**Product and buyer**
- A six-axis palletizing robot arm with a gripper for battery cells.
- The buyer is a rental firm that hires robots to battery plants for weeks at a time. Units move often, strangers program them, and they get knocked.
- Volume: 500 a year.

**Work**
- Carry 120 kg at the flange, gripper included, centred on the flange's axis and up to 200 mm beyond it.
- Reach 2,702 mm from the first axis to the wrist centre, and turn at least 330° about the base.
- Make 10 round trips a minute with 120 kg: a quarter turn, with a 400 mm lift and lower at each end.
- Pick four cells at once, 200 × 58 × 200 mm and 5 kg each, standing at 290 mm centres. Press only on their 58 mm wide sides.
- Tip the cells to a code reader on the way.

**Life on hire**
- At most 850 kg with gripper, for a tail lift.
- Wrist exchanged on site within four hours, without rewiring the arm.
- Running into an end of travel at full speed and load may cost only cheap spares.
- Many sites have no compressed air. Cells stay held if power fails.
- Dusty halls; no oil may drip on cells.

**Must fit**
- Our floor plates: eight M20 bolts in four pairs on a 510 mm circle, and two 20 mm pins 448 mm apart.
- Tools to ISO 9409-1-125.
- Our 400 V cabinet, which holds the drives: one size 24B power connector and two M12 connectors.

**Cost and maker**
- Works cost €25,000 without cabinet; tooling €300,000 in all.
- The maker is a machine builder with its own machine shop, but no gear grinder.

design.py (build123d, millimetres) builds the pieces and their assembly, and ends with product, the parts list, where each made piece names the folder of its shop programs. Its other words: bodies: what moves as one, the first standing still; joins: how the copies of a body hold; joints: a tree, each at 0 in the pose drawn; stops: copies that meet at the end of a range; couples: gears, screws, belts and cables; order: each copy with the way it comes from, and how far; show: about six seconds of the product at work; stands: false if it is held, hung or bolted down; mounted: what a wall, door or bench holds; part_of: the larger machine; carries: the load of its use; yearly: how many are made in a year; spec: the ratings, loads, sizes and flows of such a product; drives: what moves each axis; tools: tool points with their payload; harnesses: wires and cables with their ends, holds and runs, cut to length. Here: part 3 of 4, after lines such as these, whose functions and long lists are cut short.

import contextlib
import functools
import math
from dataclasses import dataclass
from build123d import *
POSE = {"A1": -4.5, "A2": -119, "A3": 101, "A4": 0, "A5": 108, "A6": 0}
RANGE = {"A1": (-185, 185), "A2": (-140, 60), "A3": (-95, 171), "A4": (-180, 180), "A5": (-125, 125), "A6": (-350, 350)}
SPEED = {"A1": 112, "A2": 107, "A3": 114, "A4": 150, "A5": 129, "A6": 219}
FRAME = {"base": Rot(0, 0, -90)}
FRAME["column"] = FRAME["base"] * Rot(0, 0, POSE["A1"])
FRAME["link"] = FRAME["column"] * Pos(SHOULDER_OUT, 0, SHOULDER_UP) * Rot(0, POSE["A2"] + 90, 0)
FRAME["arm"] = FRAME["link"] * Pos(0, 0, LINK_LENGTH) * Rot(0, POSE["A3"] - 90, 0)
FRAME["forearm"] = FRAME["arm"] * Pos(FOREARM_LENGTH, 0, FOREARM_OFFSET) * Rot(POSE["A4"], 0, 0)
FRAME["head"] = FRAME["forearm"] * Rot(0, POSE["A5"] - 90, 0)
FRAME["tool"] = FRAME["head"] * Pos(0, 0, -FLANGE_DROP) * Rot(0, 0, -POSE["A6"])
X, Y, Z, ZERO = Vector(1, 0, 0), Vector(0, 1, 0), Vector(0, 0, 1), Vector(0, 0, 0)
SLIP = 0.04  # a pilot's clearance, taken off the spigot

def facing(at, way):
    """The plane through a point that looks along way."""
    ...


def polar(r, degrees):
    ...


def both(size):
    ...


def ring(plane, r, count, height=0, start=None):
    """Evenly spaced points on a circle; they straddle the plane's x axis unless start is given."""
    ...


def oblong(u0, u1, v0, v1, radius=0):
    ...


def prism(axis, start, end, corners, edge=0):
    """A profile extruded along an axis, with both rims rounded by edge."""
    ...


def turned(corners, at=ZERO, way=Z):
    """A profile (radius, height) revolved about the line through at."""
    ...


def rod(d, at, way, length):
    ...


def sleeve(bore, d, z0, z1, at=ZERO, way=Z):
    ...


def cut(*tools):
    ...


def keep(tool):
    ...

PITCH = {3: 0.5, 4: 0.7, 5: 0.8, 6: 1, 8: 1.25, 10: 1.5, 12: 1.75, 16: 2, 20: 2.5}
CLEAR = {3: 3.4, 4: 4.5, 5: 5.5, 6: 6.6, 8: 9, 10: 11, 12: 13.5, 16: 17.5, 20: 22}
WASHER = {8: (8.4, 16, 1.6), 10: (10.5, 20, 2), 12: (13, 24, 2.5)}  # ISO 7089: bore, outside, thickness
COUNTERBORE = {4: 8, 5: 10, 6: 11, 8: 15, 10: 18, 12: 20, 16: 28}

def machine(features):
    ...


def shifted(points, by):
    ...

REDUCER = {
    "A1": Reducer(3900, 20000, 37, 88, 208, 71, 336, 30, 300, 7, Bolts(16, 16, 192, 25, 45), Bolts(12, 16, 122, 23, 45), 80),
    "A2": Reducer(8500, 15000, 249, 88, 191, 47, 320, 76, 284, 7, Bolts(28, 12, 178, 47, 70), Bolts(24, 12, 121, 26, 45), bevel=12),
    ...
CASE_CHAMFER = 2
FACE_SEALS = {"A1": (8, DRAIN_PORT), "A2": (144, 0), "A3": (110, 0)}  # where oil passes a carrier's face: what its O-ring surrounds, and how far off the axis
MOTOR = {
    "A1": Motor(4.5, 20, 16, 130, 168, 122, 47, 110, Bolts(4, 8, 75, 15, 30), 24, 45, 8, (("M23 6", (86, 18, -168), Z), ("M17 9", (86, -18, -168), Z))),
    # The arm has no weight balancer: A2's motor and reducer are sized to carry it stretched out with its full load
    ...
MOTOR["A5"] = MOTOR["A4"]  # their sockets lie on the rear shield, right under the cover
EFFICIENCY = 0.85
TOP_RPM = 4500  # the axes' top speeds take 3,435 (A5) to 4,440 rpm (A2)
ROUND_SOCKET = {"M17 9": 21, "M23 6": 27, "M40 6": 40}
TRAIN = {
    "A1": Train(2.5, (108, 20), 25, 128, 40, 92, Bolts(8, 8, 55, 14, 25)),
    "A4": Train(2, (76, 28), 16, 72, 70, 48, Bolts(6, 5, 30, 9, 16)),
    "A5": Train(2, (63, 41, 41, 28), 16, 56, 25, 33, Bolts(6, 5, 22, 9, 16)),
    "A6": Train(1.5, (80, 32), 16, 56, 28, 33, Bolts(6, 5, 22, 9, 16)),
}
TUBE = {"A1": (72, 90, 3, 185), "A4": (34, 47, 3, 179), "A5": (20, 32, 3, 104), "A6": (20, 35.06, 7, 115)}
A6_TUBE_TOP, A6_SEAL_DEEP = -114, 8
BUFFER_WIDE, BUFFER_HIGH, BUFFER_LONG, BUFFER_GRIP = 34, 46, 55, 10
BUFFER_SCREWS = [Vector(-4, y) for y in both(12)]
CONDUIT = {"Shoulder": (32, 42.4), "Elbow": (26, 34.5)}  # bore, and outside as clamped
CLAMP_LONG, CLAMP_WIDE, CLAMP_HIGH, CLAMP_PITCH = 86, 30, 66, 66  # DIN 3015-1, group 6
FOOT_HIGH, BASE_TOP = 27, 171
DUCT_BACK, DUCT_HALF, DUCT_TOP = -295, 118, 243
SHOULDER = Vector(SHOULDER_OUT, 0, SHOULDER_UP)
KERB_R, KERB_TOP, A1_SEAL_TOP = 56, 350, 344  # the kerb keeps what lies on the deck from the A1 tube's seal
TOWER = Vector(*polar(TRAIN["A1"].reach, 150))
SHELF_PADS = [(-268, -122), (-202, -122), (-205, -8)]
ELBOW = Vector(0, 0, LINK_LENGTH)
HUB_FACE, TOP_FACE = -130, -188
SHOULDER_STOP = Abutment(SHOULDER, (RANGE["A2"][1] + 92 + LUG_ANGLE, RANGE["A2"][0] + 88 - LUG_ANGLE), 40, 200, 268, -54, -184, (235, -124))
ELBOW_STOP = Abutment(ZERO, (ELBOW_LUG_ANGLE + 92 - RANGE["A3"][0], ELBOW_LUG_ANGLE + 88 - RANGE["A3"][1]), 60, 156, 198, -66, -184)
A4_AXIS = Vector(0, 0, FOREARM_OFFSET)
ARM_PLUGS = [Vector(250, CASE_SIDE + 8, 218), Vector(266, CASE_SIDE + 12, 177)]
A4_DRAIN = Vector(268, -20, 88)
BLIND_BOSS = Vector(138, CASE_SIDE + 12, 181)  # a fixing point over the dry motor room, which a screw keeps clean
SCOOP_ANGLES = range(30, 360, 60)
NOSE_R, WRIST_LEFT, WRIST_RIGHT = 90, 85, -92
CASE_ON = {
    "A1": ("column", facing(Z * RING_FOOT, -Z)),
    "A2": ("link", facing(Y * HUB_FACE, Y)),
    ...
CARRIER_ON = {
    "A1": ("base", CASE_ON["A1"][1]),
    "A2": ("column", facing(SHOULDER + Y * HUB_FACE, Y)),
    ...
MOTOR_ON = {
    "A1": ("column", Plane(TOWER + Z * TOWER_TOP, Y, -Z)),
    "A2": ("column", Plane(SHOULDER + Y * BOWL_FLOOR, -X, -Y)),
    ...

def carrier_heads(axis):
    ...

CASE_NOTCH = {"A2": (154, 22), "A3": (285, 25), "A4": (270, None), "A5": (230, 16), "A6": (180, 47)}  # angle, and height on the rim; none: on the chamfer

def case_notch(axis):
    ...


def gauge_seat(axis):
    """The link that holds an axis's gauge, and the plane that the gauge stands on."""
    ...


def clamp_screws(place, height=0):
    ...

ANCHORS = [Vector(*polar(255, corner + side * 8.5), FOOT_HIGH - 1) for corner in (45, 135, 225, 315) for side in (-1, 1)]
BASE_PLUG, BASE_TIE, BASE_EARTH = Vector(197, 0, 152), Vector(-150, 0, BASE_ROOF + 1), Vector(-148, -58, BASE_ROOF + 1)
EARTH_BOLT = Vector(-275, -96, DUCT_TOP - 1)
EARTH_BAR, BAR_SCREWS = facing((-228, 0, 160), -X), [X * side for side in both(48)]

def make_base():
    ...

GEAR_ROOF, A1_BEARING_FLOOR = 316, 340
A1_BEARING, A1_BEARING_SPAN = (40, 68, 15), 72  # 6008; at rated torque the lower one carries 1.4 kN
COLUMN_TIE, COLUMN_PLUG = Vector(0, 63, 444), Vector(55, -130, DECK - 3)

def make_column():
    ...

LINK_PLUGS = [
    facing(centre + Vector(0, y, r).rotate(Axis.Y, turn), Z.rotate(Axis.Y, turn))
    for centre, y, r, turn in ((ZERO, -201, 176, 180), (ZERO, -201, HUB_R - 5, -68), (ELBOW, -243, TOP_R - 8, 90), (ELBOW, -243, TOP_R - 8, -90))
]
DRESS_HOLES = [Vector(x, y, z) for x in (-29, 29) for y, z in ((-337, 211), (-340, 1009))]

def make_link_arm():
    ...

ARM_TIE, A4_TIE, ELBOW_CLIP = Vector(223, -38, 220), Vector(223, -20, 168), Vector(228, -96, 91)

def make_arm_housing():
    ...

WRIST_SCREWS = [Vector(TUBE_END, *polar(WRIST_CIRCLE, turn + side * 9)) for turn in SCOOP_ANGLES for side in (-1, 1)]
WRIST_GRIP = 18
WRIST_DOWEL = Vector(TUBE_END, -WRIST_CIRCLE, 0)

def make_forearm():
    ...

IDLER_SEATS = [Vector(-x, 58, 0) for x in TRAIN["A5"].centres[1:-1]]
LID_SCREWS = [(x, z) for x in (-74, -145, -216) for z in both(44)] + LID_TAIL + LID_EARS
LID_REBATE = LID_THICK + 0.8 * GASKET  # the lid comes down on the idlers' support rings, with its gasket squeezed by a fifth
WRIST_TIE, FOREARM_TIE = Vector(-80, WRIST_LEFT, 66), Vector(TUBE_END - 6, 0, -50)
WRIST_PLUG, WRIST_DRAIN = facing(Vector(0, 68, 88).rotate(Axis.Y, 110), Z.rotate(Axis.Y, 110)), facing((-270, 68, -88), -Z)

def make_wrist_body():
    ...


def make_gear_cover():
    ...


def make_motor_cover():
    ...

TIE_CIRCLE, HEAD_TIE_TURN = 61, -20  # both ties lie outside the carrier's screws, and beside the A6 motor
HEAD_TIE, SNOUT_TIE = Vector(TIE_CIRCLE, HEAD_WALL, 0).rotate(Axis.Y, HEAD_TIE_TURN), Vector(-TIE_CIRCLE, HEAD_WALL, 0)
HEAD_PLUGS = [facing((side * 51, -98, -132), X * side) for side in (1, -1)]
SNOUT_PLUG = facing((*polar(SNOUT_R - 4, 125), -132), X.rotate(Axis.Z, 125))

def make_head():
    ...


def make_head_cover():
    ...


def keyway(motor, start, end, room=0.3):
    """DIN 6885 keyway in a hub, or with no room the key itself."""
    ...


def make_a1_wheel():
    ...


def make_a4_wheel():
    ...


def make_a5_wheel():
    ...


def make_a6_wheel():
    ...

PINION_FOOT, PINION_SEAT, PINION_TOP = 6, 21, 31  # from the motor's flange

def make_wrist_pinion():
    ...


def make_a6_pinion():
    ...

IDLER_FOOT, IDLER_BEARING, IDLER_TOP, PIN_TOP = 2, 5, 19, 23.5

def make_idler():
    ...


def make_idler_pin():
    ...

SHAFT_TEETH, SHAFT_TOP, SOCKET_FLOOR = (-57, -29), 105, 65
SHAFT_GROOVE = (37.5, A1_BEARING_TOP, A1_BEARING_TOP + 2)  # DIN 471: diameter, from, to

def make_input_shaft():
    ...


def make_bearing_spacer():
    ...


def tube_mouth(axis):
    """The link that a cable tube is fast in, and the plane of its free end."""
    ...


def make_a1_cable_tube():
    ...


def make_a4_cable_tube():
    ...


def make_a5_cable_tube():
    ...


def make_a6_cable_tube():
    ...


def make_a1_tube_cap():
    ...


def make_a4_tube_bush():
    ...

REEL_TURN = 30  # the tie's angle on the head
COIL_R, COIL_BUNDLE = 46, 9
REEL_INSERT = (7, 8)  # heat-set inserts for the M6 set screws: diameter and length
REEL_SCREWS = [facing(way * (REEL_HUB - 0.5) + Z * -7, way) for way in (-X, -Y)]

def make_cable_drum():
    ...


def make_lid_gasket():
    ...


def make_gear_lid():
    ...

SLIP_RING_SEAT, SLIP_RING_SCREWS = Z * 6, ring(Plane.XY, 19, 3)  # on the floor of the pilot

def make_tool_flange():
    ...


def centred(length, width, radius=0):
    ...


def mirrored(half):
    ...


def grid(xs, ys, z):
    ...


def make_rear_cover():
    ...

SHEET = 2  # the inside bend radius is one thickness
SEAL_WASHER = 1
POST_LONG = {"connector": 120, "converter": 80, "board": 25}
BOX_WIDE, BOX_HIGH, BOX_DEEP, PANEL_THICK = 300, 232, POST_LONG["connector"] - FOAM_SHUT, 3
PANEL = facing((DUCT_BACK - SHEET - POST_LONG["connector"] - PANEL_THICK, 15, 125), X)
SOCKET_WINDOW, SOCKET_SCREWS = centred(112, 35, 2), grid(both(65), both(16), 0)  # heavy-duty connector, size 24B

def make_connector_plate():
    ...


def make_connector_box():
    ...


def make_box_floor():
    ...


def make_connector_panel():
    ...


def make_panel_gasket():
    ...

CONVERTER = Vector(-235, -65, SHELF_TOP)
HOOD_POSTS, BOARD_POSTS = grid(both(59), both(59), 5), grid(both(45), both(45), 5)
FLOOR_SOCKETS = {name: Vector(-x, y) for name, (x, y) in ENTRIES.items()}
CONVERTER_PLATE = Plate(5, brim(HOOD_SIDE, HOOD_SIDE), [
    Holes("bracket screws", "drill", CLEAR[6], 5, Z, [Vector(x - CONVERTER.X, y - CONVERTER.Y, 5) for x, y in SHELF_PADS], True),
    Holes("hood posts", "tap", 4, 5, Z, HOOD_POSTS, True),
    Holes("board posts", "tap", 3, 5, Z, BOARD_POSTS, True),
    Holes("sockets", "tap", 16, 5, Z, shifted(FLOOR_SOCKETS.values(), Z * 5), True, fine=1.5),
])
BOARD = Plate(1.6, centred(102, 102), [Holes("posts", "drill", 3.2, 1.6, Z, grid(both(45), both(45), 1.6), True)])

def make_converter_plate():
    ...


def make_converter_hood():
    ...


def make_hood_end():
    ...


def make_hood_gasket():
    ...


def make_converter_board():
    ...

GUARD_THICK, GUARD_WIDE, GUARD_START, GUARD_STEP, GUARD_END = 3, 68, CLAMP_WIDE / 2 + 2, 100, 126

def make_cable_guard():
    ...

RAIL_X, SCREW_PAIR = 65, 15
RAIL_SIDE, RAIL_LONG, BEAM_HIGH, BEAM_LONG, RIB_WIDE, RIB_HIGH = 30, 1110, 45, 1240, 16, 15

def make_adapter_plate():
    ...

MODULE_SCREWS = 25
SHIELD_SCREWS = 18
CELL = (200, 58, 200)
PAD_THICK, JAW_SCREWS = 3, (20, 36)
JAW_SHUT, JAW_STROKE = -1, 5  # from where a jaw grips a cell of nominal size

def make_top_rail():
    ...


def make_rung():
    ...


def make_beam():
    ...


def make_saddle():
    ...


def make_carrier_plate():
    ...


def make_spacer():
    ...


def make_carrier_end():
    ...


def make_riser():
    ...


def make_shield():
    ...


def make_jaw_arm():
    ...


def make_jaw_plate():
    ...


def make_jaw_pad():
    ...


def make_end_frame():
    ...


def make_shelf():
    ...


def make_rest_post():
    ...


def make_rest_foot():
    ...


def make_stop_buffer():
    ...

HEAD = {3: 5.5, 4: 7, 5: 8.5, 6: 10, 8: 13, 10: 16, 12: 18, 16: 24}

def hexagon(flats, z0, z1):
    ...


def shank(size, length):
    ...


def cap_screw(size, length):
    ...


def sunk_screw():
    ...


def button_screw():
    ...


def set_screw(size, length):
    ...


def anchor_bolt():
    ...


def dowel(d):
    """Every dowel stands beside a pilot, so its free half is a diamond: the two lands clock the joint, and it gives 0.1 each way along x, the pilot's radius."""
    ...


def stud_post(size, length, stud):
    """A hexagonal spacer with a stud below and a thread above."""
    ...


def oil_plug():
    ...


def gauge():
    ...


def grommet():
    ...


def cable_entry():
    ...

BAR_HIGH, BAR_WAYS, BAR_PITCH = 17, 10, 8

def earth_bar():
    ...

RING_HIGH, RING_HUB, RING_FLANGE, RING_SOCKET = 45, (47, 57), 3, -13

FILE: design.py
def slip_ring_case():
    r = TUBE["A6"][0] / 2 - 0.5
    with BuildPart() as part:
        add(turned([
            (0, RING_SOCKET), (6, RING_SOCKET), (6, -RING_FLANGE), (23, -RING_FLANGE), (23, 0), (r, 0), (r, RING_HIGH - 1), (r - 1, RING_HIGH),
            (5 + RUN, RING_HIGH), (5 + RUN, 40), (7 + RUN, 40), (7 + RUN, 7), (0, 7),
        ]))
        cut(*[rod(CLEAR[3], p, -Z, RING_FLANGE) for p in SLIP_RING_SCREWS])
    return part.part


def slip_ring_rotor():
    (low, high), hub = RING_HUB, TUBE["A6"][0] / 2 + 0.1
    return turned([(0, 7 + RUN), (7, 7 + RUN), (7, 40 - RUN), (5, 40 - RUN), (5, low), (hub, low), (hub, high - 2), (hub - 1, high), (0, high)])


def lip_seal(shaft, seat, wide):
    r, rim = shaft / 2, seat / 2
    return turned([(r + 0.5, 0), (rim, 0), (rim, wide), (rim - 1.5, wide), (rim - 1.5, 2), (r + 2, 2), (r + 2, wide - 0.5), (r + 0.5, wide - 0.5), (r - 0.15, wide - 2), (r + 0.5, 2)])


def cord_ring(bore, d):
    with BuildPart() as part:
        with BuildSketch(Plane.XZ):
            with BuildLine():
                for start in (0, 180):
                    CenterArc(((bore + d) / 2, 0), d / 2, start, 180)
            make_face()
        revolve(axis=Axis.Z)
    return part.part


def bearing_ring(bore, outside, wide, rib, outer):
    r, play = (bore + 0.32 * (outside - bore)) / 2 + 0.03 * outer, 0.03 * outer
    back, low, high = (outside if outer else bore) / 2, 0.3 * wide - play, 0.7 * wide + play
    balls = [(r, low), (r + rib, low), (r + rib, high), (r, high)] if rib else []
    return turned([(back, 0), (r, 0), *balls, (r, wide), (back, wide)])


def circlip(bore, outside, thick):
    with BuildPart() as part:
        add(sleeve(bore, outside, 0, thick))
        cut(prism("z", 0, thick, oblong(0, outside, -4, 4)))
    return part.part


def clamp_part(z0, z1, bore):
    """A slice of the conduit clamp: a half shell, or the cover plate."""
    with BuildPart() as part:
        add(prism("z", z0, z1, centred(CLAMP_WIDE, CLAMP_LONG, 3)))
        cut(rod(bore, (-20, 0, CLAMP_HIGH / 2), X, 40), *[rod(7, p, Z, 80) for p in clamp_screws(Pos())])
    return part.part


MOUNT_FOOT, MOUNT_BRIDGE, MOUNT_HIGH = 3.5, 14, 10


def tie_mount():
    with BuildPart() as part:
        add([prism("z", 0, MOUNT_FOOT, oblong(-6, 21, -6, 6, 2)), prism("z", 0, MOUNT_HIGH, oblong(7, 21, -4, 4))])
        cut(rod(CLEAR[6], ZERO, Z, MOUNT_FOOT), prism("y", -6, 6, oblong(MOUNT_BRIDGE - 4.5, MOUNT_BRIDGE + 4.5, MOUNT_FOOT, MOUNT_HIGH - 2.5)))
    return part.part


CLIP_EYE, CLIP_BORE, CLIP_FOOT = Vector(19, 0, 2), 16.5, 2


def cable_clip():
    with BuildPart() as part:
        add([prism("z", 0, CLIP_FOOT, [(-7, -7.5, 7), (10, -7.5), (10, 7.5), (-7, 7.5, 7)]), rod(CLIP_BORE + 7, CLIP_EYE - Y * 9, Y, 18)])
        cut(rod(CLEAR[6], ZERO, Z, CLIP_FOOT), rod(CLIP_BORE, CLIP_EYE - Y * 9, Y, 18))
    return part.part


def motor_socket():
    with BuildPart() as part:
        add([prism("z", -6, 0, centred(140, 43, 4)), prism("z", -28, -6, centred(120, 41, 5)), prism("z", 0, 14, centred(110, 34, 3))])
        cut(*[rod(CLEAR[4], p, -Z, 6) for p in SOCKET_SCREWS])
    return part.part


SOCKET_TAIL, SOCKET_NOSE = 12, 16


def data_socket():
    with BuildPart() as part:
        add([hexagon(19, 0, 4), turned([*shank(16, SOCKET_TAIL), (6, 0), (6, SOCKET_NOSE), (0, SOCKET_NOSE)])])
    return part.part


def nut(size, flats, high):
    land, corner, bevel = flats / 2 - 0.1, 0.58 * flats, flats / 16
    with BuildPart() as part:
        add(hexagon(flats, 0, high))
        keep(turned([(size / 2, 0), (land, 0), (corner, bevel), (corner, high - bevel), (land, high), (size / 2, high)]))
    return part.part


# ---------------------------------------------------------------- Bought drives
RUN = 0.04  # running clearance a side
MOTOR_BEARING, SPIDER = 10, 1.5
SPIDER_TURN = 20  # one window of the spider lets an anvil reach the carrier behind its dowel
MOTOR_WALL, WINDING_HEAD, RESOLVER_LONG = 5, 14, 18
MOTOR_SEAL, MOTOR_SEAL_FLOOR = 7, -3.5  # a shaft seal lies flush with the pilot's face, its lip toward the oil


def cord(pilot):
    return 3 if pilot > 200 else 2


def ring_groove(pilot, way, centre=ZERO):
    """The groove of the O-ring in a joint face, round its pilot."""
    return sleeve(pilot + 1.4, pilot + 1.4 + 2.7 * cord(pilot), 0, 0.8 * cord(pilot), centre, way)


def main_bearings(unit):
    """Bore and width of a reducer's two main bearings, and the heights at which they stand."""
    wide = round(unit.carrier / 14)
    return unit.carrier - 2 * wide, wide, (4 - unit.pilot_long, unit.face - math.ceil(unit.carrier_bolts.thread) - 3 - wide)


def output_seal(unit):
    return unit.carrier, unit.carrier + (16 if unit.carrier > 200 else 10), 7


def reducer_case(axis):
    unit = REDUCER[axis]
    bolts, (bore, wide, (low, high)), (_, seat, seal) = unit.case_bolts, main_bearings(unit), output_seal(unit)
    r, pilot, pins, skirt = unit.carrier / 2 + 0.5, (unit.pilot - SLIP) / 2, bore / 2 + wide / 2, 197 if axis == "A1" else unit.radius
    with BuildPart() as part:
        step = [(unit.radius, bolts.grip), (skirt, bolts.grip)] if skirt < unit.radius else []
        add(turned([
            (r, -unit.pilot_long), (pilot - unit.bevel, -unit.pilot_long), (pilot, unit.bevel - unit.pilot_long), (pilot, 0), (unit.radius - 0.5, 0), (unit.radius, 0.5), *step,
            (skirt, unit.thick - CASE_CHAMFER), (skirt - CASE_CHAMFER, unit.thick), (seat / 2, unit.thick), (seat / 2, unit.thick - seal), (r, unit.thick - seal),
            (r, high), (pins, high), (pins, low + wide), (r, low + wide),
        ]))
        if not unit.tube:  # the spider that backs the input gear
            add(rod(2 * r + 2, Z * -unit.pilot_long, Z, SPIDER) - [rod(0.75 * r, p, Z, SPIDER) for p in ring(Plane.XY, 0.58 * r, 4, -unit.pilot_long, SPIDER_TURN)])
        cut(ring_groove(unit.pilot, Z), *[rod(CLEAR[bolts.size], p, Z, unit.thick) for p in ring(Plane.XY, bolts.radius, bolts.count)])
        cut(rod(unit.case_dowel, X * bolts.radius, Z, unit.case_dowel))
        if axis in CASE_NOTCH:
            machine([case_notch(axis)])
        if bolts.grip < unit.thick:
            half = COUNTERBORE[bolts.size] / 2
            notch = prism("z", bolts.grip, unit.thick, [(bolts.radius - half, -half, half - 0.5), (unit.radius + 5, -half), (unit.radius + 5, half), (bolts.radius - half, half, half - 0.5)])
            cut(*[Rot(0, 0, (k + 0.5) * 360 / bolts.count) * notch for k in range(bolts.count)])
    return part.part


def input_outline(axis, grow=0):
    """The outside of a reducer's input gear, from the rear to the front; its teeth are not drawn."""
    unit = REDUCER[axis]
    _, wide, (low, high) = main_bearings(unit)
    if unit.tube:
        train = TRAIN[axis]
        r, start, front = train.hub / 2 + grow, -train.hub_long, [(train.hub / 2 + grow, high + wide - 2 + grow)]
    else:
        r, start, hub = 16 + grow, SPIDER + RUN - unit.pilot_long, MOTOR[axis].shaft / 2 + 10 + 10 * grow
        front = [(r, 10 - grow), (hub, 10 - grow), (hub, unit.face + 14)]
    return [(r, start), (r, low + 2 - grow), (r + 6, low + 2 - grow), (r + 6, low + 12 + grow), (r, low + 12 + grow), *front]


def reducer_carrier(axis):
    unit = REDUCER[axis]
    bolts, (bore, wide, (low, high)) = unit.carrier_bolts, main_bearings(unit)
    r, core, room = (unit.carrier - SLIP) / 2, bore / 2 - RUN, input_outline(axis, RUN)
    rear = (0 if unit.tube else SPIDER + 0.5) - unit.pilot_long
    with BuildPart() as part:
        add(turned([
            (0, rear), (r - 3, rear), (r - 3, low - RUN), (core, low - RUN), (core, high + wide + RUN),
            (r, high + wide + RUN), (r, unit.face - 1), (r - 1, unit.face), (0, unit.face),
        ]))
        cut(turned([(0, room[0][1]), *room, (0, room[-1][1])]))
        if axis == "A6":
            cut(rod(unit.tube + 2, Z * unit.face, -Z, 200), rod(35, Z * unit.face, -Z, A6_SEAL_DEEP))
        elif unit.tube:
            cut(rod(unit.tube + 0.1, Z * unit.face, -Z, 200), rod(TUBE[axis][1] + 0.5, Z * unit.face, -Z, TUBE[axis][2]))
        if axis in FACE_SEALS:
            opening, off = FACE_SEALS[axis]
            cut(ring_groove(opening, -Z, (off, 0, unit.face)), *([rod(opening, (off, 0, high + wide), Z, 50)] if off else []))
        cut(*[rod(bolts.size, p, -Z, bolts.thread) for p in ring(Plane.XY, bolts.radius, bolts.count, unit.face)], rod(unit.dowel, (bolts.radius, 0, unit.face), -Z, unit.dowel))
    return part.part


def hub_face(axis):
    return facing(Z * -TRAIN[axis].hub_long, -Z)


def reducer_input(axis):
    unit, outside = REDUCER[axis], input_outline(axis)
    start, end = outside[0][1], outside[-1][1]
    with BuildPart() as part:
        add(turned([(0, start), *outside, (0, end)]))
        if unit.tube:
            bolts = TRAIN[axis].bolts
            add(rod(TRAIN[axis].spigot - SLIP, Z * start, -Z, 5))
            cut(rod(unit.tube + 2, Z * end, -Z, 200), *[rod(bolts.size, p, Z, bolts.thread) for p in ring(hub_face(axis), bolts.radius, bolts.count)])
        else:
            cut(rod(MOTOR[axis].shaft, Z * end, -Z, 52), keyway(MOTOR[axis], end - 52, end))
    return part.part


def motor_rooms(motor):
    """Inner radius of a motor's frame, and the heights of its stator's ends, its rear shield and its rear bearing."""
    flats = min(motor.side / 2, motor.bolts.radius - HEAD[motor.bolts.size] / 2 - 2)
    front, rear = -motor.bolts.grip - WINDING_HEAD, 14 - motor.body
    return flats - MOTOR_WALL, front, rear + (WINDING_HEAD if motor.long_stack else round(motor.body / 5) + 3), rear, rear - 11


def magnet_radius(motor):
    # A2's rotor is 104 across in a stack of 172, A3's 70 in one of 187: their stall torques take 14 kPa at the air gap
    return round((0.65 if motor.long_stack else 0.58) * motor_rooms(motor)[0])


def cap_room(motor):
    """The inner diameter of a cap that holds the brake."""
    return motor.cap - 6 - 2 * MOTOR_WALL


def brake_coil(motor):
    """The ring of such a brake that is let into the rear shield, round the bearing's boss."""
    return sleeve(2 * motor.shaft + 14, cap_room(motor), -motor.body, motor_rooms(motor)[3] - MOTOR_WALL)


def motor_housing(axis):
    motor = MOTOR[axis]
    bolts, half, end = motor.bolts, motor.side / 2, -motor.body - motor.cap_long
    inner, front, _, rear, bearing = motor_rooms(motor)
    corner = (inner + 5) * math.sqrt(2) - half
    with BuildPart() as part:
        add(prism("z", -bolts.grip, 0, centred(motor.side, motor.side, bolts.size + 4)))
        add(turned([(0, 0), ((motor.pilot - SLIP) / 2, 0), ((motor.pilot - SLIP) / 2, 3), (motor.pilot / 2 - 0.5, 3.5), (0, 3.5)]))
        for z0, z1, less in ((-motor.body, rear + 24, 0), (rear + 24, front, 1), (front, -bolts.grip, 0)):  # end shields and stator frame
            add(prism("z", z0, z1, mirrored([(corner, less - half), (half - less, -corner), (half - less, corner), (corner, half - less)])))
        rim, collar = motor.cap / 2, -motor.body - 8  # the resolver's cap stands on a collar with four screwed ears
        add(turned([(0, -motor.body), (rim, -motor.body), (rim, collar), (rim - 2, collar), (rim - 3, end, 7), (0, end)]))
        if motor.kg > 10:
            add([turned([(0, 0), (3.5, 0), (3.5, 7), (3, 7), (3, 11, 0.5), (0, 11)], p, -Z) for p in ring(Plane.XY, rim - 0.5, 4, -motor.body)])
            add(turned([(0, 0), (16, 0), (16, 5, 3), (0, 5)], Z * end, -Z))  # slotted plug over the rescue drive
            cut(prism("z", end - 5, end - 3, centred(2, 34)))
        for kind, mouth, way in motor.sockets:
            mouth, way = Vector(mouth), Vector(way)
            if d := ROUND_SOCKET.get(kind):  # angled round sockets
                elbow = mouth - way * 28
                add([rod(d, mouth, -way, 29 + d / 2), rod(d - 2, elbow, -X, 50)])
            else:
                add(facing(mouth, way).location * prism("z", -13, 0, centred(18, 14, 1)))
        seat = motor.shaft + 4
        cut(turned([
            (0, 4), (motor.shaft / 2 + 2.5, 4), (motor.shaft / 2 + 2.5, MOTOR_BEARING - 16), (seat, MOTOR_BEARING - 16), (seat, -16), (seat - 3, -16), (seat - 3, front), (inner, front), (inner, rear),
            (seat - 3, rear), (seat - 3, bearing + MOTOR_BEARING), (seat, bearing + MOTOR_BEARING), (seat, bearing), (motor.shaft, bearing), (motor.shaft, end + 5), (0, end + 5),
        ]))
        if motor.long_stack:
            cut(rod(cap_room(motor), Z * -motor.body, -Z, motor.cap_long - MOTOR_WALL), brake_coil(motor))
        if motor.seal:
            cut(rod(motor.seal, Z * MOTOR_SEAL_FLOOR, Z, MOTOR_SEAL))
        cut(ring_groove(motor.pilot, -Z), *[rod(CLEAR[bolts.size], p, -Z, bolts.grip) for p in ring(Plane.XY, bolts.radius, 4)])
    return part.part


def motor_rotor(axis):
    motor = MOTOR[axis]
    _, front, stator_end, _, _ = motor_rooms(motor)
    r, journal, magnets, end = (motor.shaft - SLIP) / 2, motor.shaft / 2 + 2 - RUN, magnet_radius(motor), 8 - motor.body - motor.cap_long
    with BuildPart() as part:
        add(turned([
            (0, end), (journal, end), (journal, stator_end + 4), (magnets, stator_end + 4), (magnets, front - 4), (journal + 3, front - 4), (journal + 3, -16 - RUN), (journal, -16 - RUN),
            (journal, PINION_FOOT), (r, PINION_FOOT), (r, motor.shaft_long - 0.5), (r - 0.5, motor.shaft_long), (0, motor.shaft_long),
        ]))
        add(keyway(motor, PINION_FOOT + 1, motor.shaft_long - 1, 0))
        cut(rod(6, Z * motor.shaft_long, -Z, 16))
    return part.part


def motor_stator(axis):
    inner, front, stator_end, _, _ = motor_rooms(MOTOR[axis])
    return sleeve(2 * magnet_radius(MOTOR[axis]) + 2, 2 * inner, stator_end, front)


def motor_brake(axis):
    motor = MOTOR[axis]
    if motor.long_stack:
        end = MOTOR_WALL - motor.body - motor.cap_long
        with BuildPart() as part:
            add([sleeve(motor.shaft + 5, cap_room(motor), end, -motor.body), brake_coil(motor)])
            cut(rod(2 * motor.shaft, Z * end, Z, RESOLVER_LONG + 1))
        return part.part
    inner, _, stator_end, rear, _ = motor_rooms(motor)
    return sleeve(motor.shaft + 5, 2 * inner - 8, rear, stator_end - 3)


def motor_resolver(axis):
    motor = MOTOR[axis]
    end = MOTOR_WALL - motor.body - motor.cap_long
    return sleeve(motor.shaft + 5, 2 * motor.shaft, end, end + RESOLVER_LONG)


MODULE_HIGH, SLIDE_START, SLIDE_END, SLIDE_DROP, RACK_PINION = 155, 12, 48, 12, 12


def slide_section(play):
    return mirrored([(10 + play, -SLIDE_DROP), (10 + play, 5 - play), (15 + play, 5 - play), (15 + play, 17 + play)])


def gripper_rotor(play=0):
    r = RACK_PINION / 2 + play
    return turned([(0, 6), (r, 6), (r, 40 - play), (14 + play, 40 - play), (14 + play, 110 + play), (0, 110 + play)])


def gripper_module():
    with BuildPart() as part:
        add(prism("z", 0, MODULE_HIGH - 22, centred(115, 48, 4)))
        cut(*[rod(5, (x, y - 5, z), Y, 10) for x in both(32) for y in both(24) for z in (16, 46)])
        cut(*[prism("z", 22, MODULE_HIGH, oblong(x - 4, x + 4, y - 4, y + 4)) for x in both(57.5) for y in both(9)], *[prism("z", 0, MODULE_HIGH, oblong(-2, 2, y - 1.5, y + 1.5)) for y in both(24)])
        add(prism("z", MODULE_HIGH - 22, MODULE_HIGH, centred(115, 54, 3)))
        cut(*[prism("z", MODULE_HIGH - 22, MODULE_HIGH - 4, oblong(-10, 10, y - 3, y + 3)) for y in both(27)])
        cut(prism("x", *both(SLIDE_END + JAW_STROKE), slide_section(RUN)), gripper_rotor(RUN))
        cut(*[rod(6, p, -Z, 13) for p in grid(both(MODULE_SCREWS), [0], MODULE_HIGH)], *[rod(5, p, Z, 12) for p in grid([0], both(SHIELD_SCREWS), 0)])
    return part.part


def gripper_slide():
    with BuildPart() as part:
        add([prism("x", SLIDE_START, SLIDE_END, slide_section(0)), prism("x", -10, SLIDE_START, oblong(RACK_PINION / 2 + RUN, 15, 5, 17))])
        cut(*[rod(6, p, Z, 13) for p in grid(JAW_SCREWS, [0], -SLIDE_DROP)])
    return part.part


DISTRIBUTOR_FLANGE, DISTRIBUTOR_HIGH = 4, 36


def distributor():
    with BuildPart() as part:
        add([prism("z", -DISTRIBUTOR_FLANGE, 0, centred(2 * RAIL_X + RIB_WIDE, 50, 4)), prism("z", 0, DISTRIBUTOR_HIGH, centred(80, 50, 4))])
        cut(*[rod(CLEAR[5], p, -Z, DISTRIBUTOR_FLANGE) for p in grid(both(RAIL_X), both(SCREW_PAIR), 0)])
    return part.part


def make_cell():
    return prism("z", -CELL[2], 0, centred(*CELL[:2], 4), 2)


# ---------------------------------------------------------------- List of pieces
ORANGE, BLACK, ANODISED = "#ff7408 paint", "#17171a paint", "aluminium"
IRON, CAST_ALLOY, ALLOY, GEAR_STEEL = "ductile iron", "aluminium A356", "aluminium 6061-T6", "case-hardening steel 16MnCr5"
PIECES, SHAPES = {}, {}


def made(material, finish, makers):
    for name, maker in makers.items():
        PIECES[name] = {"folder": name.lower().replace(" ", "_"), "material": material, "finish": finish}
        SHAPES[name] = maker


def bought(name, sold_as, maker, *sizes, **words):
    PIECES[name] = {"bought": sold_as, **words}
    SHAPES[name] = functools.partial(maker, *sizes)
    return name


def listed(vector):
    return [round(c, 4) for c in vector]


def threads(size, points, way, length, male=False, pitch=None):
    return [{"male": male, "d": size, "pitch": pitch or PITCH[size], "from": listed(p), "to": listed(p + way * length)} for p in points]


made(IRON, BLACK, {"Base": make_base})
made(IRON, ORANGE, {"Column": make_column})
made(CAST_ALLOY, ORANGE, {
    "Link arm": make_link_arm, "Arm housing": make_arm_housing, "Forearm": make_forearm, "Wrist body": make_wrist_body, "Gear cover": make_gear_cover,
    "Motor cover": make_motor_cover, "Head": make_head, "Head cover": make_head_cover,
})
made(GEAR_STEEL, "steel", {
    "A1 wheel": make_a1_wheel, "A4 wheel": make_a4_wheel, "A5 wheel": make_a5_wheel, "A6 wheel": make_a6_wheel,
    "Input shaft": make_input_shaft, "Wrist pinion": make_wrist_pinion, "A6 pinion": make_a6_pinion, "Idler": make_idler,
})
made("steel C45", "steel", {
    "Idler pin": make_idler_pin, "Bearing spacer": make_bearing_spacer,
    "A1 cable tube": make_a1_cable_tube, "A4 cable tube": make_a4_cable_tube, "A5 cable tube": make_a5_cable_tube, "A6 cable tube": make_a6_cable_tube,
})
made("alloy steel 42CrMo4", "blackened steel", {"Tool flange": make_tool_flange})
made("steel DC01", BLACK, {
    "Connector plate": make_connector_plate, "Connector box": make_connector_box, "Box floor": make_box_floor, "Connector panel": make_connector_panel,
    "Converter hood": make_converter_hood, "Hood end": make_hood_end,
})
made("foam", "black rubber", {"Panel gasket": make_panel_gasket, "Hood gasket": make_hood_gasket})
made("steel DC01", "zinc steel", {"Cable guard": make_cable_guard})
made(ALLOY, ORANGE, {"Rear cover": make_rear_cover})
made(ALLOY, BLACK, {"Converter plate": make_converter_plate})
made("FR4", "green", {"Converter board": make_converter_board})
made(ALLOY, ANODISED, {
    "Gear lid": make_gear_lid, "Adapter plate": make_adapter_plate, "Top rail": make_top_rail, "Rung": make_rung, "Beam": make_beam, "Saddle": make_saddle,
    "Carrier plate": make_carrier_plate, "Spacer": make_spacer, "Carrier end": make_carrier_end, "Riser": make_riser, "Shield": make_shield, "Jaw arm": make_jaw_arm,
    "Jaw plate": make_jaw_plate, "End frame": make_end_frame, "Shelf": make_shelf, "Rest post": make_rest_post, "Rest foot": make_rest_foot,
})
made("rubber NBR", "#252a6e rubber", {"Jaw pad": make_jaw_pad})
made("rubber NBR", "black rubber", {"Lid gasket": make_lid_gasket})
made("HDPE", "#ff7408 plastic", {"Stop buffer": make_stop_buffer})

made("acetal (POM)", "black plastic", {"A1 tube cap": make_a1_tube_cap, "A4 tube bush": make_a4_tube_bush})
made("PA12", "white plastic", {"Cable drum": make_cable_drum})

STEEL = {"material": "steel", "finish": "steel"}
ZINC = {"material": "steel", "finish": "zinc steel"}
RUBBER = {"material": "rubber FKM", "finish": "black rubber"}
PLASTIC = {"material": "PA6", "finish": "black plastic"}
for axis, unit in REDUCER.items():
    model, bolts = f"{'hollow ' if unit.tube else ''}cycloidal reducer {unit.rated} Nm, ratio {unit.ratio}, on taper roller bearings for a tilting moment of {unit.tilting} Nm", unit.carrier_bolts
    hub = threads(TRAIN[axis].bolts.size, ring(hub_face(axis), TRAIN[axis].bolts.radius, TRAIN[axis].bolts.count), Z, TRAIN[axis].bolts.thread) if unit.tube else []
    bought(f"{axis} reducer case", model, reducer_case, axis, material="steel", finish=ORANGE, grams=418 * unit.kg)
    bought(f"{axis} reducer carrier", model, reducer_carrier, axis, **STEEL, grams=(500 if unit.tube else 525) * unit.kg, threads=threads(bolts.size, ring(Plane.XY, bolts.radius, bolts.count, unit.face), -Z, bolts.thread))
    bought(f"{axis} reducer input", model, reducer_input, axis, **STEEL, grams=(40 if unit.tube else 15) * unit.kg, threads=hub)
    bought(f"{axis} main bearing", model, sleeve, main_bearings(unit)[0], unit.carrier + 1, 0, main_bearings(unit)[1], **STEEL, grams=20 * unit.kg)
    bought(f"{axis} output seal", model, lip_seal, *output_seal(unit), **RUBBER, grams=2 * unit.kg)

MOTOR_NAME = {axis: "Wrist motor" if axis in ("A4", "A5") else f"{axis} motor" for axis in MOTOR}
for axis, motor in MOTOR.items():
    name, model = MOTOR_NAME[axis], f"AC servo motor {motor.kw} kW 400 V, {motor.rated} Nm at stall, {TOP_RPM} rpm at most, with 24 V brake and resolver"
    if motor.seal:
        model += f", oil-tight by an FKM shaft seal DIN 3760 {motor.shaft + 4} x {motor.seal} x {MOTOR_SEAL}"
    bearing_grams = min(10 * motor.kg, 300)  # the bearings of a 32 mm shaft are the heaviest
    bought(name, model, motor_housing, axis, material="aluminium", finish=BLACK, grams=280 * motor.kg)
    bought(f"{name} stator", model, motor_stator, axis, material="steel", finish="copper", grams=350 * motor.kg - 2 * bearing_grams)
    bought(f"{name} rotor", model, motor_rotor, axis, **STEEL, grams=220 * motor.kg, threads=threads(6, [Z * motor.shaft_long], -Z, 16))
    bought(f"{name} brake", model, motor_brake, axis, **STEEL, grams=140 * motor.kg)
    bought(f"{name} resolver", model, motor_resolver, axis, **STEEL, grams=10 * motor.kg)
    bought(f"{name} bearing", model, sleeve, motor.shaft + 4, 2 * motor.shaft + 8, 0, MOTOR_BEARING, **STEEL, grams=bearing_grams)
    if motor.seal:
        bought(f"{name} seal", model, lip_seal, motor.shaft + 4, motor.seal, MOTOR_SEAL, **RUBBER)

for number, sizes, sold_as in ((6204, (20, 47, 14, 0), "BEARING 6204"), (6008, (*A1_BEARING, 3), "deep groove ball bearing 6008-2RS, sealed and greased for life")):
    bought(f"Bearing {number} inner ring", sold_as, bearing_ring, *sizes, False, **STEEL)
    bought(f"Bearing {number} outer ring", sold_as, bearing_ring, *sizes, True, **STEEL)
bought("Shaft circlip", "circlip DIN 471 40 x 1.75", circlip, SHAFT_GROOVE[0], 46, 1.75, material="spring steel", finish="blackened steel", flexible=True)
bought("Bore circlip", "circlip DIN 472 68 x 2.5", circlip, 60, 71, 2.5, material="spring steel", finish="blackened steel", flexible=True)
bought("Support ring", "support ring DIN 988 S20 x 28", sleeve, 20.1, 28, 0, 2, **STEEL)
bought("Pinion washer", "washer DIN 440 M6, 22 x 2", sleeve, 6.6, 22, 0, 2, **ZINC)
for name, finish in (("Oil plug", ORANGE), ("Base oil plug", "zinc steel")):
    bought(name, "magnetic oil plug DIN 908 M12 x 1.5 with sealing ring", oil_plug, material="steel", finish=finish, threads=threads(12, [ZERO], -Z, 10.5, True, 1.5))
bought("Zero gauge", "mastering gauge cartridge M8 with cap, pin stroke 5", gauge, **ZINC, threads=threads(8, [ZERO], -Z, 7, True))
for joint, (_, outside) in CONDUIT.items():
    bought(f"{joint} clamp shell", f"pipe clamp half DIN 3015-1, group 6, {outside} mm", clamp_part, 0, CLAMP_HIGH / 2, outside, **PLASTIC)
bought("Clamp plate", "cover plate DIN 3015-1, group 6", clamp_part, CLAMP_HIGH, CLAMP_HIGH + GUARD_THICK, CONDUIT["Shoulder"][1], **ZINC)
bought("Tie mount", "cable tie mount for an M6 screw, 27 x 12", tie_mount, **PLASTIC)
bought("Cable clip", "rubber-lined P-clip DIN 3016, 16 x 15", cable_clip, **ZINC)
bought("Grommet", "slit rubber grommet for a 5 mm cable, 16 mm hole and 10 mm wall", grommet, material="rubber NBR", finish="black rubber", flexible=True)
bought("Cable entry", "split cable entry plate 62 x 78 with gasket and multi-hole sealing insert, IP65", cable_entry, **PLASTIC)
bought("Earth bar", f"earth bar with {BAR_WAYS} screw terminals for 10 mm2", earth_bar, material="brass", finish="brass")
SLIP_RING = "flanged capsule slip ring 19 x 45 for CAN, 5 ways, 5 A, with an M12 socket, leads and a rubber-sleeved drive hub"
bought("Slip ring case", SLIP_RING, slip_ring_case, material="aluminium", finish=ANODISED, grams=40)
bought("Slip ring rotor", SLIP_RING, slip_ring_rotor, **PLASTIC, grams=15)
bought(
    "Motor socket", "heavy-duty modular panel socket 24B with gasket: 4 x 70 A, 6 x 40 A, 8 x 16 A and 8 x 10 A at 400 V, 12 x 10 A at 250 V, earthed frame",
    motor_socket, material="aluminium", finish="dark grey paint", grams=430,
)
for name, pins in (("Data socket", 8), ("Bus socket", 5), ("Resolver socket", 12)):
    bought(name, f"screened M12 panel socket, {pins} pins, M16 thread with O-ring", data_socket, material="brass", finish="nickel", threads=threads(16, [ZERO], -Z, SOCKET_TAIL, True, 1.5))
bought("Socket nut", "ISO4035 M16x1.5", nut, 16, 24, 8)
bought("Earth nut", "ISO4032 M6", nut, 6, 10, 5.2)
bought("Anchor bolt", "anchor screw M20 with hexagon head", anchor_bolt, **ZINC, hosted=True, threads=threads(20, [ZERO], -Z, FOOT_HIGH + 2, True))
bought("Anchor washer", "ISO7089 M20", sleeve, 21, 37, 0, 3)
bought("Earth washer", "ISO7089 M8", sleeve, 8.4, 16, 0, 1.6)
bought("Blanking screw", "ISO4026 M6x6", set_screw, 6, 6, finish="zinc steel")
bought("Insert M6x8", "INSERT M6x8", sleeve, 6, REEL_INSERT[0], -REEL_INSERT[1], 0)
bought("Set screw M6x12", "ISO4026 M6x12", set_screw, 6, 12)
bought("Button screw M10x12", "ISO7380 M10x12", button_screw, finish=ORANGE)
bought("Sunk screw M8x20", "ISO10642 M8x20", sunk_screw)
MODULE = "parallel gripper 400 N: servo motor 24 V 0.8 A with brake, rack and pinion"
bought("Gripper module", MODULE, gripper_module, material="aluminium", finish=ANODISED, grams=1900, threads=threads(6, grid(both(MODULE_SCREWS), [0], MODULE_HIGH), -Z, 13) + threads(5, grid([0], both(SHIELD_SCREWS), 0), Z, 12))
bought("Gripper slide", MODULE, gripper_slide, **STEEL, grams=150, threads=threads(6, grid(JAW_SCREWS, [0], -SLIDE_DROP), Z, 13))
bought("Gripper rotor", MODULE, gripper_rotor, **STEEL, grams=300)
bought("Distributor", "CAN distributor with 120 ohm terminator, M12 to 4 x M8, 24 V 4 A", distributor, material="aluminium", finish=ANODISED, grams=290)
bought("Cell", "prismatic battery cell 200 x 58 x 200", make_cell, material="aluminium", finish="#4a48c8 plastic", grams=5000, prop=True)
PAINTED_BOLTS = [REDUCER[axis].case_bolts for axis in ("A1", "A2", "A3", "A4")] + [REDUCER[axis].carrier_bolts for axis in ("A2", "A3")]
SCREW_FINISH = {(bolts.size, bolts.length): ORANGE for bolts in PAINTED_BOLTS} | dict.fromkeys([(6, 14), (6, 80)], "zinc steel")


def screw(size, length):
    # Grade 12.9; all but the earth screws are set with medium thread locker
    return bought(f"Screw M{size}x{length}", f"ISO4762 M{size}x{length}", cap_screw, size, length, finish=SCREW_FINISH.get((size, length), "blackened steel"))


def washer(size):
    # Hardened, 300 HV: under a screw's full preload it presses on the casting with 230 MPa
    bore, outside, thick = WASHER[size]
    return bought(f"Washer M{size}", f"ISO7089 M{size}", sleeve, bore, outside, 0, thick, finish="blackened steel")


def sealing_washer(size):
    return bought(f"Sealing washer M{size}", f"bonded sealing washer M{size}", sleeve, CLEAR[size], 2 * size, 0, SEAL_WASHER, **ZINC)


def pin(d):
    return bought(f"Dowel {d}x{2 * d}", f"diamond locating pin {d} x {2 * d}, hardened and ground, with a press-fit shank p6", dowel, d, **STEEL)


def o_ring(pilot):
    bore, d = pilot + cord(pilot), cord(pilot)
    return bought(f"O-ring {bore}x{d}", f"ORING {bore}x{d}", cord_ring, bore, d, material="rubber NBR")


def shaft_seal(shaft, seat, wide):
    return bought(f"Shaft seal {shaft}x{seat}", f"radial shaft seal with dust lip DIN 3760 AS {shaft} x {seat} x {wide}", lip_seal, shaft, seat + 0.2, wide, **RUBBER)  # sold oversize, to press in


def post(size, length):
    stud = 5 if size < 6 else 8
    ends = threads(size, [ZERO], -Z, stud, True) + threads(size, [Z * length], -Z, 2 * size)
    return bought(f"Post M{size}x{length}", f"hexagonal spacer M{size} x {length}, male and female", stud_post, size, length, stud, **ZINC, threads=ends)


# ---------------------------------------------------------------- Assembly, step by step
PLACES, BODIES, JOINS, ORDER = {}, {link: [] for link in FRAME}, [], []
JOINTS, COUPLES, DRIVES, STOPS = [], [], [], []
BENCH = [ORDER]  # the lists of steps that are open


def point(link, p):
    return listed((FRAME[link] * Pos(p)).position)


def direction(link, way):
    return [round(c, 7) for c in (FRAME[link] * Pos(way)).position - FRAME[link].position]


def at(p, way):
    return facing(p, way).location


def place(piece, link, *locations, body=None):
    """Copies of a piece at locations in a link's frame; gives their names."""
    names = []
    for location in locations:
        PLACES.setdefault(piece, []).append(FRAME[link] * location)
        names.append(f"{piece}-{len(PLACES[piece])}")
    BODIES.setdefault(body or link, []).extend(names)
    return names


def step(names, link, way, travel):
    """travel is a length along way, or a list of straight moves from the place outward."""
    way_in = {"path": [direction(link, move) for move in travel]} if isinstance(travel, list) else {"from": direction(link, way), "travel": travel}
    BENCH[-1].append({"put": names, **(way_in if BENCH[-1] else {})})
    return names


def put(piece, link, *locations, way=None, travel=40, body=None):
    """Places copies in one step; they come along their own z axis unless way is given."""
    return step(place(piece, link, *locations, body=body), link, way or Plane(locations[0]).z_dir, travel)


def screw_in(piece, link, points, way, travel=None, body=None):
    travel = travel or int(piece.split("x")[-1]) + 1
    return put(piece, link, *[at(p, way) for p in points], travel=travel, body=body)


def join(names, other, how="press"):
    JOINS.extend([name, other, how] for name in names)


@contextlib.contextmanager
def group(name, link, way, travel):
    """What is put inside is built aside, and then fitted as one."""
    BENCH.append([])
    yield
    ORDER.append({"group": name, "steps": BENCH.pop()})
    step([f"@{name}"], link, way, travel)


def hinge(name, link, moves, p, way, **words):
    JOINTS.append({"name": name, "type": "hinge", "on": link, "moves": moves, "at": point(link, p), "axis": direction(link, way), **words})


# The ranges are the controller's; the buffers of A2 and A3 stand 2 degrees beyond them.
for axis, link, moves, p, way in (
    ("A1", "base", "column", Z * 220, Z), ("A2", "column", "link", SHOULDER + Y * HUB_FACE, Y), ("A3", "link", "arm", ELBOW + Y * TOP_FACE, Y),
    ("A4", "arm", "forearm", A4_AXIS + X * 350, X), ("A5", "forearm", "head", Y * 30, Y), ("A6", "head", "tool", Z * -190, -Z),
):
    hinge(axis, link, moves, p, way, range=[end - POSE[axis] for end in RANGE[axis]])


def rotor_place(axis):
    """The motor's frame, turned so that a gap of its pinion faces the wheel."""
    plane = MOTOR_ON[axis][1]
    if axis not in TRAIN:
        return Plane(plane.origin, X, plane.z_dir).location
    out = plane.origin - CASE_ON[axis][1].origin
    return Plane(plane.origin, out - plane.z_dir * out.dot(plane.z_dir), plane.z_dir).location * Rot(0, 0, 180 / TRAIN[axis].teeth[-1])


def fit_reducer(axis):
    """Dresses a reducer with its dowels, cable tube, wheel and O-rings, and bolts its case to the link."""
    unit, (link, plane), (held_by, carrier_plane) = REDUCER[axis], CASE_ON[axis], CARRIER_ON[axis]
    frame, way, spins = plane.location, plane.z_dir, f"{axis} wheel" if unit.tube else f"{axis} rotor"
    to_motor = plane.to_local_coords(MOTOR_ON[axis][1].origin)
    input_frame = frame * Rot(0, 0, math.degrees(math.atan2(to_motor.Y, to_motor.X))) if unit.tube else carrier_plane.location
    face = carrier_plane.offset(unit.face).location
    with group(f"{axis} reducer", link, way, 150):
        step([
            *place(f"{axis} reducer case", link, frame),
            *place(f"{axis} reducer carrier", held_by, carrier_plane.location),
            *place(f"{axis} reducer input", MOTOR_ON[axis][0], input_frame, body=spins),
            *place(f"{axis} main bearing", link, *[frame * Pos(Z * z) for z in main_bearings(unit)[2]]),
            *place(f"{axis} output seal", link, frame * at(Z * unit.thick, -Z)),
        ], link, way, 0)
        # The dowels go in first, while an anvil can still back the reducer.
        join(put(pin(unit.dowel), held_by, face * Pos(unit.carrier_bolts.radius, 0, -unit.dowel)), f"{axis} reducer carrier-1")
        join(put(pin(unit.case_dowel), link, frame * at((unit.case_bolts.radius, 0, unit.case_dowel), -Z)), f"{axis} reducer case-1")
        if unit.tube and axis != "A6":
            join(put(f"{axis} cable tube", held_by, face, travel=TUBE[axis][3] + 5), f"{axis} reducer carrier-1", "glue")
        if unit.tube:
            seat, bolts = input_frame * hub_face(axis).location, TRAIN[axis].bolts
            put(f"{axis} wheel", link, seat, travel=70, body=spins)
            screw_in(screw(bolts.size, bolts.length), link, ring(Plane(seat), bolts.radius, bolts.count, bolts.grip), -way, body=spins)
        put(o_ring(unit.pilot), link, frame * Pos(Z * 0.4 * cord(unit.pilot)), way=-way, travel=130)
        if axis in FACE_SEALS:
            opening, off = FACE_SEALS[axis]
            put(o_ring(opening), held_by, face * Pos(off, 0, -0.4 * cord(opening)))
    bolts = unit.case_bolts
    screw_in(screw(bolts.size, bolts.length), link, ring(plane, bolts.radius, bolts.count, bolts.grip), way)


def bolt_carrier(axis):
    (link, plane), bolts = CARRIER_ON[axis], REDUCER[axis].carrier_bolts
    heads, way = carrier_heads(axis), plane.z_dir
    if bolts.washers:
        put(washer(bolts.size), link, *[at(p, way) for p in heads], travel=bolts.length)
        heads = shifted(heads, way * WASHER[bolts.size][2])
    screw_in(screw(bolts.size, bolts.length), link, heads, way)


def fit_gauge(axis):
    link, seat = gauge_seat(axis)
    put("Zero gauge", link, seat.location, travel=60)


def fit_plugs(link, seats, travel=20):
    for seat in seats:
        put("Oil plug", link, seat.location, travel=travel)


def fit_bush(piece, axis):
    link, mouth = tube_mouth(axis)
    join(put(piece, link, mouth.location), f"{axis} cable tube-1")


def fit_buffers(link, abutment):
    for seat in abutment.seats:
        put("Stop buffer", link, seat.location, travel=20)
        screw_in(screw(5, 20), link, [seat.from_local_coords(p + Z * BUFFER_GRIP) for p in BUFFER_SCREWS], seat.z_dir, BUFFER_LONG + 12)


def screw_tight(size, length, link, points, way):
    """Screws that go through the wall of a sealed box."""
    put(sealing_washer(size), link, *[at(p, way) for p in points])
    screw_in(screw(size, length), link, shifted(points, way * SEAL_WASHER), way)


MOTOR_COPY = {}


def fit_motor(axis, pinion_piece=None, travel=300, path=None):
    """Fits a motor, and lists the hinges and couples that lead from its rotor to the axis."""
    motor, name, (link, plane), body = MOTOR[axis], MOTOR_NAME[axis], MOTOR_ON[axis], f"{axis} rotor"
    frame, way, shaft = plane.location, plane.z_dir, rotor_place(axis)
    with group(f"{axis} drive", link, -way, path or travel):
        MOTOR_COPY[axis], stator, rotor, *_ = step([
            *place(name, link, frame), *place(f"{name} stator", link, frame), *place(f"{name} rotor", link, shaft, body=body),
            *place(f"{name} brake", link, frame), *place(f"{name} resolver", link, frame),
            *place(f"{name} bearing", link, frame * Pos(Z * -16), frame * Pos(Z * motor_rooms(motor)[4])),
            *(place(f"{name} seal", link, frame * Pos(Z * MOTOR_SEAL_FLOOR)) if motor.seal else []),
        ], link, way, 0)
        put(o_ring(motor.pilot), link, frame * Pos(Z * -0.4 * cord(motor.pilot)), travel=70)
        driver = "Input shaft-1"
        if pinion_piece:
            (driver,) = put(pinion_piece, link, shaft, body=body)
            put("Pinion washer", link, shaft * Pos(Z * PINION_SEAT), body=body)
            put(screw(6, 16), link, shaft * Pos(Z * (PINION_SEAT + 2)), body=body)
    screw_in(screw(motor.bolts.size, motor.bolts.length), link, ring(plane, motor.bolts.radius, 4, -motor.bolts.grip), -way, travel)

    unit, centre = REDUCER[axis], CASE_ON[axis][1]
    hinge(body, link, body, plane.offset(-10).origin, way)
    first, ratio = body, unit.ratio
    if unit.tube:
        teeth, first = TRAIN[axis].teeth, f"{axis} wheel"
        hinge(first, link, first, centre.origin, way)
        chain = [(first, f"{axis} wheel-1"), *[(f"A5 idler {k}", f"Idler-{k}") for k in range(1, len(teeth) - 1)], (body, driver)]
        for k, ((leads, a), (follows, b)) in enumerate(zip(chain, chain[1:])):
            COUPLES.append({"follows": follows, "drive": leads, "ratio": -teeth[k] / teeth[k + 1], "between": [b, a]})
        ratio *= teeth[0] / teeth[-1]
    sense, output = 1 if axis in ("A1", "A4", "A6") else -1, "case" if axis == "A2" else "carrier"
    COUPLES.insert(0, {"follows": first, "drive": axis, "ratio": sense * unit.ratio, "between": [f"{axis} reducer input-1", f"{axis} reducer {output}-1"], "unit": True})
    rated = min(10 * math.floor(motor.rated * ratio * EFFICIENCY / 10), unit.rated)
    DRIVES.append({"joint": axis, "by": [stator, rotor], "rated": rated, "peak": round(motor.peak * rated), "speed": SPEED[axis], "brake": True})


TIES = {}


def fit_tie(name, link, seat, way, along, high, bundle):
    """A tie mount, on a post if it stands high, and the hold of a bundle that lies on its bridge."""
    if high:
        screw_in(post(6, high), link, [seat], way, 10)
    top = seat + way * high
    (mount,) = put("Tie mount", link, Plane(top, along, way).location, travel=10)
    screw_in(screw(6, 12), link, [top + way * MOUNT_FOOT], way)
    TIES[f"{name} tie"] = {"tie": mount, "at": point(link, top + along * MOUNT_BRIDGE + way * (MOUNT_HIGH + bundle / 2)), "along": direction(link, along)}


# Column on the base. Each cable tube's seal goes in after its reducer, from the dry side and in sight, over a fitting sleeve.
with group("foot", "base", Z, 0):
    put("Column", "column", Pos())
    fit_reducer("A1")
    join(put(shaft_seal(80, 100, 10), "column", at(Z * A1_SEAL_TOP, -Z), way=Z), "Column-1")
    fit_bush("A1 tube cap", "A1")  # the room under it is packed with grease
    put("Base", "base", Pos(), way=-Z, travel=100)
    bolt_carrier("A1")
    fit_tie("base", "base", BASE_TIE, -Z, -X, 90, 19)
    put("Earth washer", "base", at(BASE_EARTH, -Z))
    (EARTH_SCREW,) = screw_in(screw(8, 12), "base", [BASE_EARTH - Z * 1.6], -Z)
for p in ANCHORS:
    put("Anchor washer", "base", Pos(p), travel=[Z * 32, Vector(p.X, p.Y)])
    put("Anchor bolt", "base", Pos(p + Z * 3), travel=[Z * 32, Vector(p.X, p.Y)])
screw_in("Base oil plug", "base", [BASE_PLUG], X, 20)
put("Earth washer", "base", Pos(EARTH_BOLT))
screw_in(screw(8, 12), "base", [EARTH_BOLT + Z * 1.6], Z)

SHAFT_SEAT = Pos(TOWER + Z * A1_BEARING_FLOOR) * Plane(ZERO, Plane(rotor_place("A1")).x_dir, Z).location
with group("A1 input", "column", Z, 180):
    put("Input shaft", "column", SHAFT_SEAT, body="A1 rotor")
    for z in (0, A1_BEARING_SPAN):
        if z:
            put("Bearing spacer", "column", SHAFT_SEAT * Pos(Z * A1_BEARING[2]), travel=SHAFT_TOP, body="A1 rotor")
        inner, outer = step(place("Bearing 6008 inner ring", "column", SHAFT_SEAT * Pos(Z * z), body="A1 rotor") + place("Bearing 6008 outer ring", "column", SHAFT_SEAT * Pos(Z * z)), "column", Z, SHAFT_TOP + 5)
        join([inner], "Input shaft-1")
    put("Shaft circlip", "column", SHAFT_SEAT * Pos(Z * SHAFT_GROOVE[1]), travel=50, body="A1 rotor")
put("Bore circlip", "column", SHAFT_SEAT * Pos(Z * SHAFT_GROOVE[1]), travel=60)
# The room between the upper bearing and the seal is packed with grease for the lip
join(put(shaft_seal(40, 68, 8), "column", SHAFT_SEAT * at(Z * (SHAFT_TOP - 3), -Z), way=Z), "Column-1")
fit_motor("A1", travel=60)
screw_in("Oil plug", "column", [COLUMN_PLUG], Z, 20)
fit_gauge("A1")
fit_buffers("column", SHOULDER_STOP)
fit_tie("column", "column", COLUMN_TIE, -Y, Z, 40, CONDUIT["Elbow"][1])

# Link arm with both its reducers, then the arm housing
with group("link arm", "link", -Y, 150):
    put("Link arm", "link", Pos())
    fit_reducer("A2")
    fit_reducer("A3")
    fit_plugs("link", LINK_PLUGS)
    (LINK_EARTH,) = screw_in(screw(6, 8), "link", DRESS_HOLES[:1], -Y)
bolt_carrier("A2")
fit_gauge("A2")
fit_motor("A2")
CLIP_PLACE = Plane(ELBOW_CLIP - Y * 20, -X, -Y)
with group("arm", "arm", Y, 100):
    put("Arm housing", "arm", Pos())
    fit_reducer("A4")
    join(put(shaft_seal(40, 52, 7), "arm", at(A4_AXIS + X * 223, X), way=-X), "Arm housing-1")
    fit_bush("A4 tube bush", "A4")
    fit_motor("A4", "Wrist pinion", 400)
    fit_tie("arm", "arm", ARM_TIE, -X, -Y, 40, 13)
    (A4_POST,) = screw_in(post(6, 70), "arm", [A4_TIE], -X, 10)
    screw_in(post(6, 20), "arm", [ELBOW_CLIP], -Y, 10)
    put("Cable clip", "arm", CLIP_PLACE.location, travel=10)
    screw_in(screw(6, 12), "arm", [CLIP_PLACE.offset(CLIP_FOOT).origin], -Y)
    screw_in("Oil plug", "arm", ARM_PLUGS, Y, 20)
    screw_in("Oil plug", "arm", [A4_DRAIN], -Z, 20)
    screw_in("Button screw M10x12", "arm", [BLIND_BOSS], Y)
    fit_buffers("arm", ELBOW_STOP)
bolt_carrier("A3")
fit_gauge("A3")
fit_motor("A3")

# Forearm, then the wrist: it is built and wired on a bench, and the tail of its harness is drawn back through A4 as it goes on
put("Forearm", "forearm", Pos(), way=X)
bolt_carrier("A4")
fit_gauge("A4")
LID_PLACE = at(Y * WRIST_LEFT, Y)
REEL_PLACE = Plane(tube_mouth("A5")[1].location * Rot(0, 0, REEL_TURN))
with group("wrist", "forearm", X, 100):
    put("Wrist body", "forearm", Pos())
    fit_reducer("A5")
    join(put("Idler pin", "forearm", *[at(seat, Y) for seat in IDLER_SEATS], travel=50), "Wrist body-1")
    for k, seat in enumerate(IDLER_SEATS, 1):
        body, bearing = f"A5 idler {k}", at(seat + Y * IDLER_BEARING, Y)
        with group(body, "forearm", Y, 40):
            put("Idler", "forearm", Plane(seat, -X, Y).location, body=body)
            inner, outer = step(place("Bearing 6204 inner ring", "forearm", bearing) + place("Bearing 6204 outer ring", "forearm", bearing, body=body), "forearm", Y, 20)
            join([outer], f"Idler-{k}")
        hinge(body, "forearm", body, seat + Y * 12, Y)
    put("Support ring", "forearm", *[at(seat + Y * IDLER_TOP, Y) for seat in IDLER_SEATS])
    fit_motor("A5", "Wrist pinion", 180)
    put("Lid gasket", "forearm", LID_PLACE * Pos(Z * -LID_REBATE))
    put("Gear lid", "forearm", LID_PLACE)
    screw_in(screw(5, 16), "forearm", [Vector(x, WRIST_LEFT, z) for x, z in LID_SCREWS], Y)
    join(put(shaft_seal(25, 35, 6), "forearm", at(Y * WRIST_LEFT, -Y), way=Y), "Gear lid-1")
    with group("cable drum", "head", REEL_PLACE.z_dir, 40):
        put("Cable drum", "head", REEL_PLACE.location)
        for mouth in REEL_SCREWS:
            join(put("Insert M6x8", "head", REEL_PLACE.location * mouth.location, travel=50), "Cable drum-1")
    for mouth in REEL_SCREWS:
        put("Set screw M6x12", "head", REEL_PLACE.location * mouth.location, travel=14)
    fit_tie("wrist", "forearm", WRIST_TIE, Y, -X, 0, COIL_BUNDLE)
    (FOREARM_POST,) = screw_in(post(6, 70), "forearm", [FOREARM_TIE], -X, 10)
    fit_plugs("forearm", [WRIST_PLUG, WRIST_DRAIN])
    join(put(pin(8), "forearm", at(WRIST_DOWEL + X * 9, -X)), "Wrist body-1")
    with group("head", "head", -Y, 150):
        put("Head", "head", Pos())
        join(put("A6 cable tube", "head", Pos(Z * A6_TUBE_TOP), way=-Z, travel=70), "Head-1")
        fit_reducer("A6")
        join(put(shaft_seal(25, 35, 6), "tool", CARRIER_ON["A6"][1].location * at(Z * (REDUCER["A6"].face + 6 - A6_SEAL_DEEP), -Z), way=-Z), "A6 reducer carrier-1")
        fit_plugs("head", [*HEAD_PLUGS, SNOUT_PLUG], 50)
    bolt_carrier("A5")
    fit_gauge("A5")
    fit_tie("head", "head", HEAD_TIE, -Y, Z.rotate(Axis.Y, HEAD_TIE_TURN), 0, COIL_BUNDLE)
    fit_tie("snout", "head", SNOUT_TIE, -Y, -Z, 0, 5)
    put("Tool flange", "tool", Pos(), way=-Z)
    bolt_carrier("A6")
    step(place("Slip ring case", "tool", Pos(SLIP_RING_SEAT)) + place("Slip ring rotor", "tool", Pos(SLIP_RING_SEAT), body="head"), "tool", -Z, 70)
    join(["Slip ring rotor-1"], "A6 cable tube-1")
    SLIP_RING_SCREW = screw_in(screw(3, 8), "tool", shifted(SLIP_RING_SCREWS, SLIP_RING_SEAT - Z * RING_FLANGE), -Z)[-1]
    fit_motor("A6", "A6 pinion", 220, [Z * 35, Y * -150])

for k, turn in enumerate(SCOOP_ANGLES):  # each pair is laid into its pocket from the side
    heads, way_in = shifted(WRIST_SCREWS[2 * k : 2 * k + 2], X * -WRIST_GRIP), [X * -36, Vector(0, *polar(40, turn))]
    put(washer(8), "forearm", *[at(p, -X) for p in heads], travel=way_in)
    screw_in(screw(8, 35), "forearm", shifted(heads, X * -WASHER[8][2]), -X, way_in)

# Converter box; the sockets' tails come up round the board's edges, and are plugged from above
CONVERTER_TOP = CONVERTER + Z * CONVERTER_PLATE.thick
BOARD_PLACE = Pos(CONVERTER_TOP + Z * POST_LONG["board"]) * Rot(0, 0, 180)
with group("converter plate", "column", Z, 40):
    put("Converter plate", "column", Pos(CONVERTER))
    SOCKET_COPY = {name: screw_in("Data socket" if name == "data" else "Resolver socket", "column", [CONVERTER + p], -Z, 14)[0] for name, p in FLOOR_SOCKETS.items()}
    join(put("Hood gasket", "column", Pos(CONVERTER_TOP)), "Converter plate-1", "glue")
screw_in(screw(6, 16), "column", [Vector(x, y, CONVERTER_TOP.Z) for x, y in SHELF_PADS], Z)
screw_in(post(3, POST_LONG["board"]), "column", shifted(BOARD_POSTS, CONVERTER), Z)
put("Converter board", "column", BOARD_PLACE, travel=100)
BOARD_SCREW = screw_in(screw(3, 6), "column", shifted(BOARD_POSTS, CONVERTER + Z * (POST_LONG["board"] + BOARD.thick)), Z, 100)[-1]
screw_in(post(4, POST_LONG["converter"]), "column", shifted(HOOD_POSTS, CONVERTER), Z)

# Connector box; its panel stays off until the harness is laid
BOX_ROOF = Plane((DUCT_BACK - SHEET - BOX_DEEP / 2, PANEL.origin.Y, PANEL.origin.Z + BOX_HIGH / 2), Y, -Z)
put("Earth bar", "base", EARTH_BAR.location, travel=100)
screw_in(screw(5, 25), "base", [EARTH_BAR.from_local_coords(p + Z * BAR_HIGH) for p in BAR_SCREWS], -X)
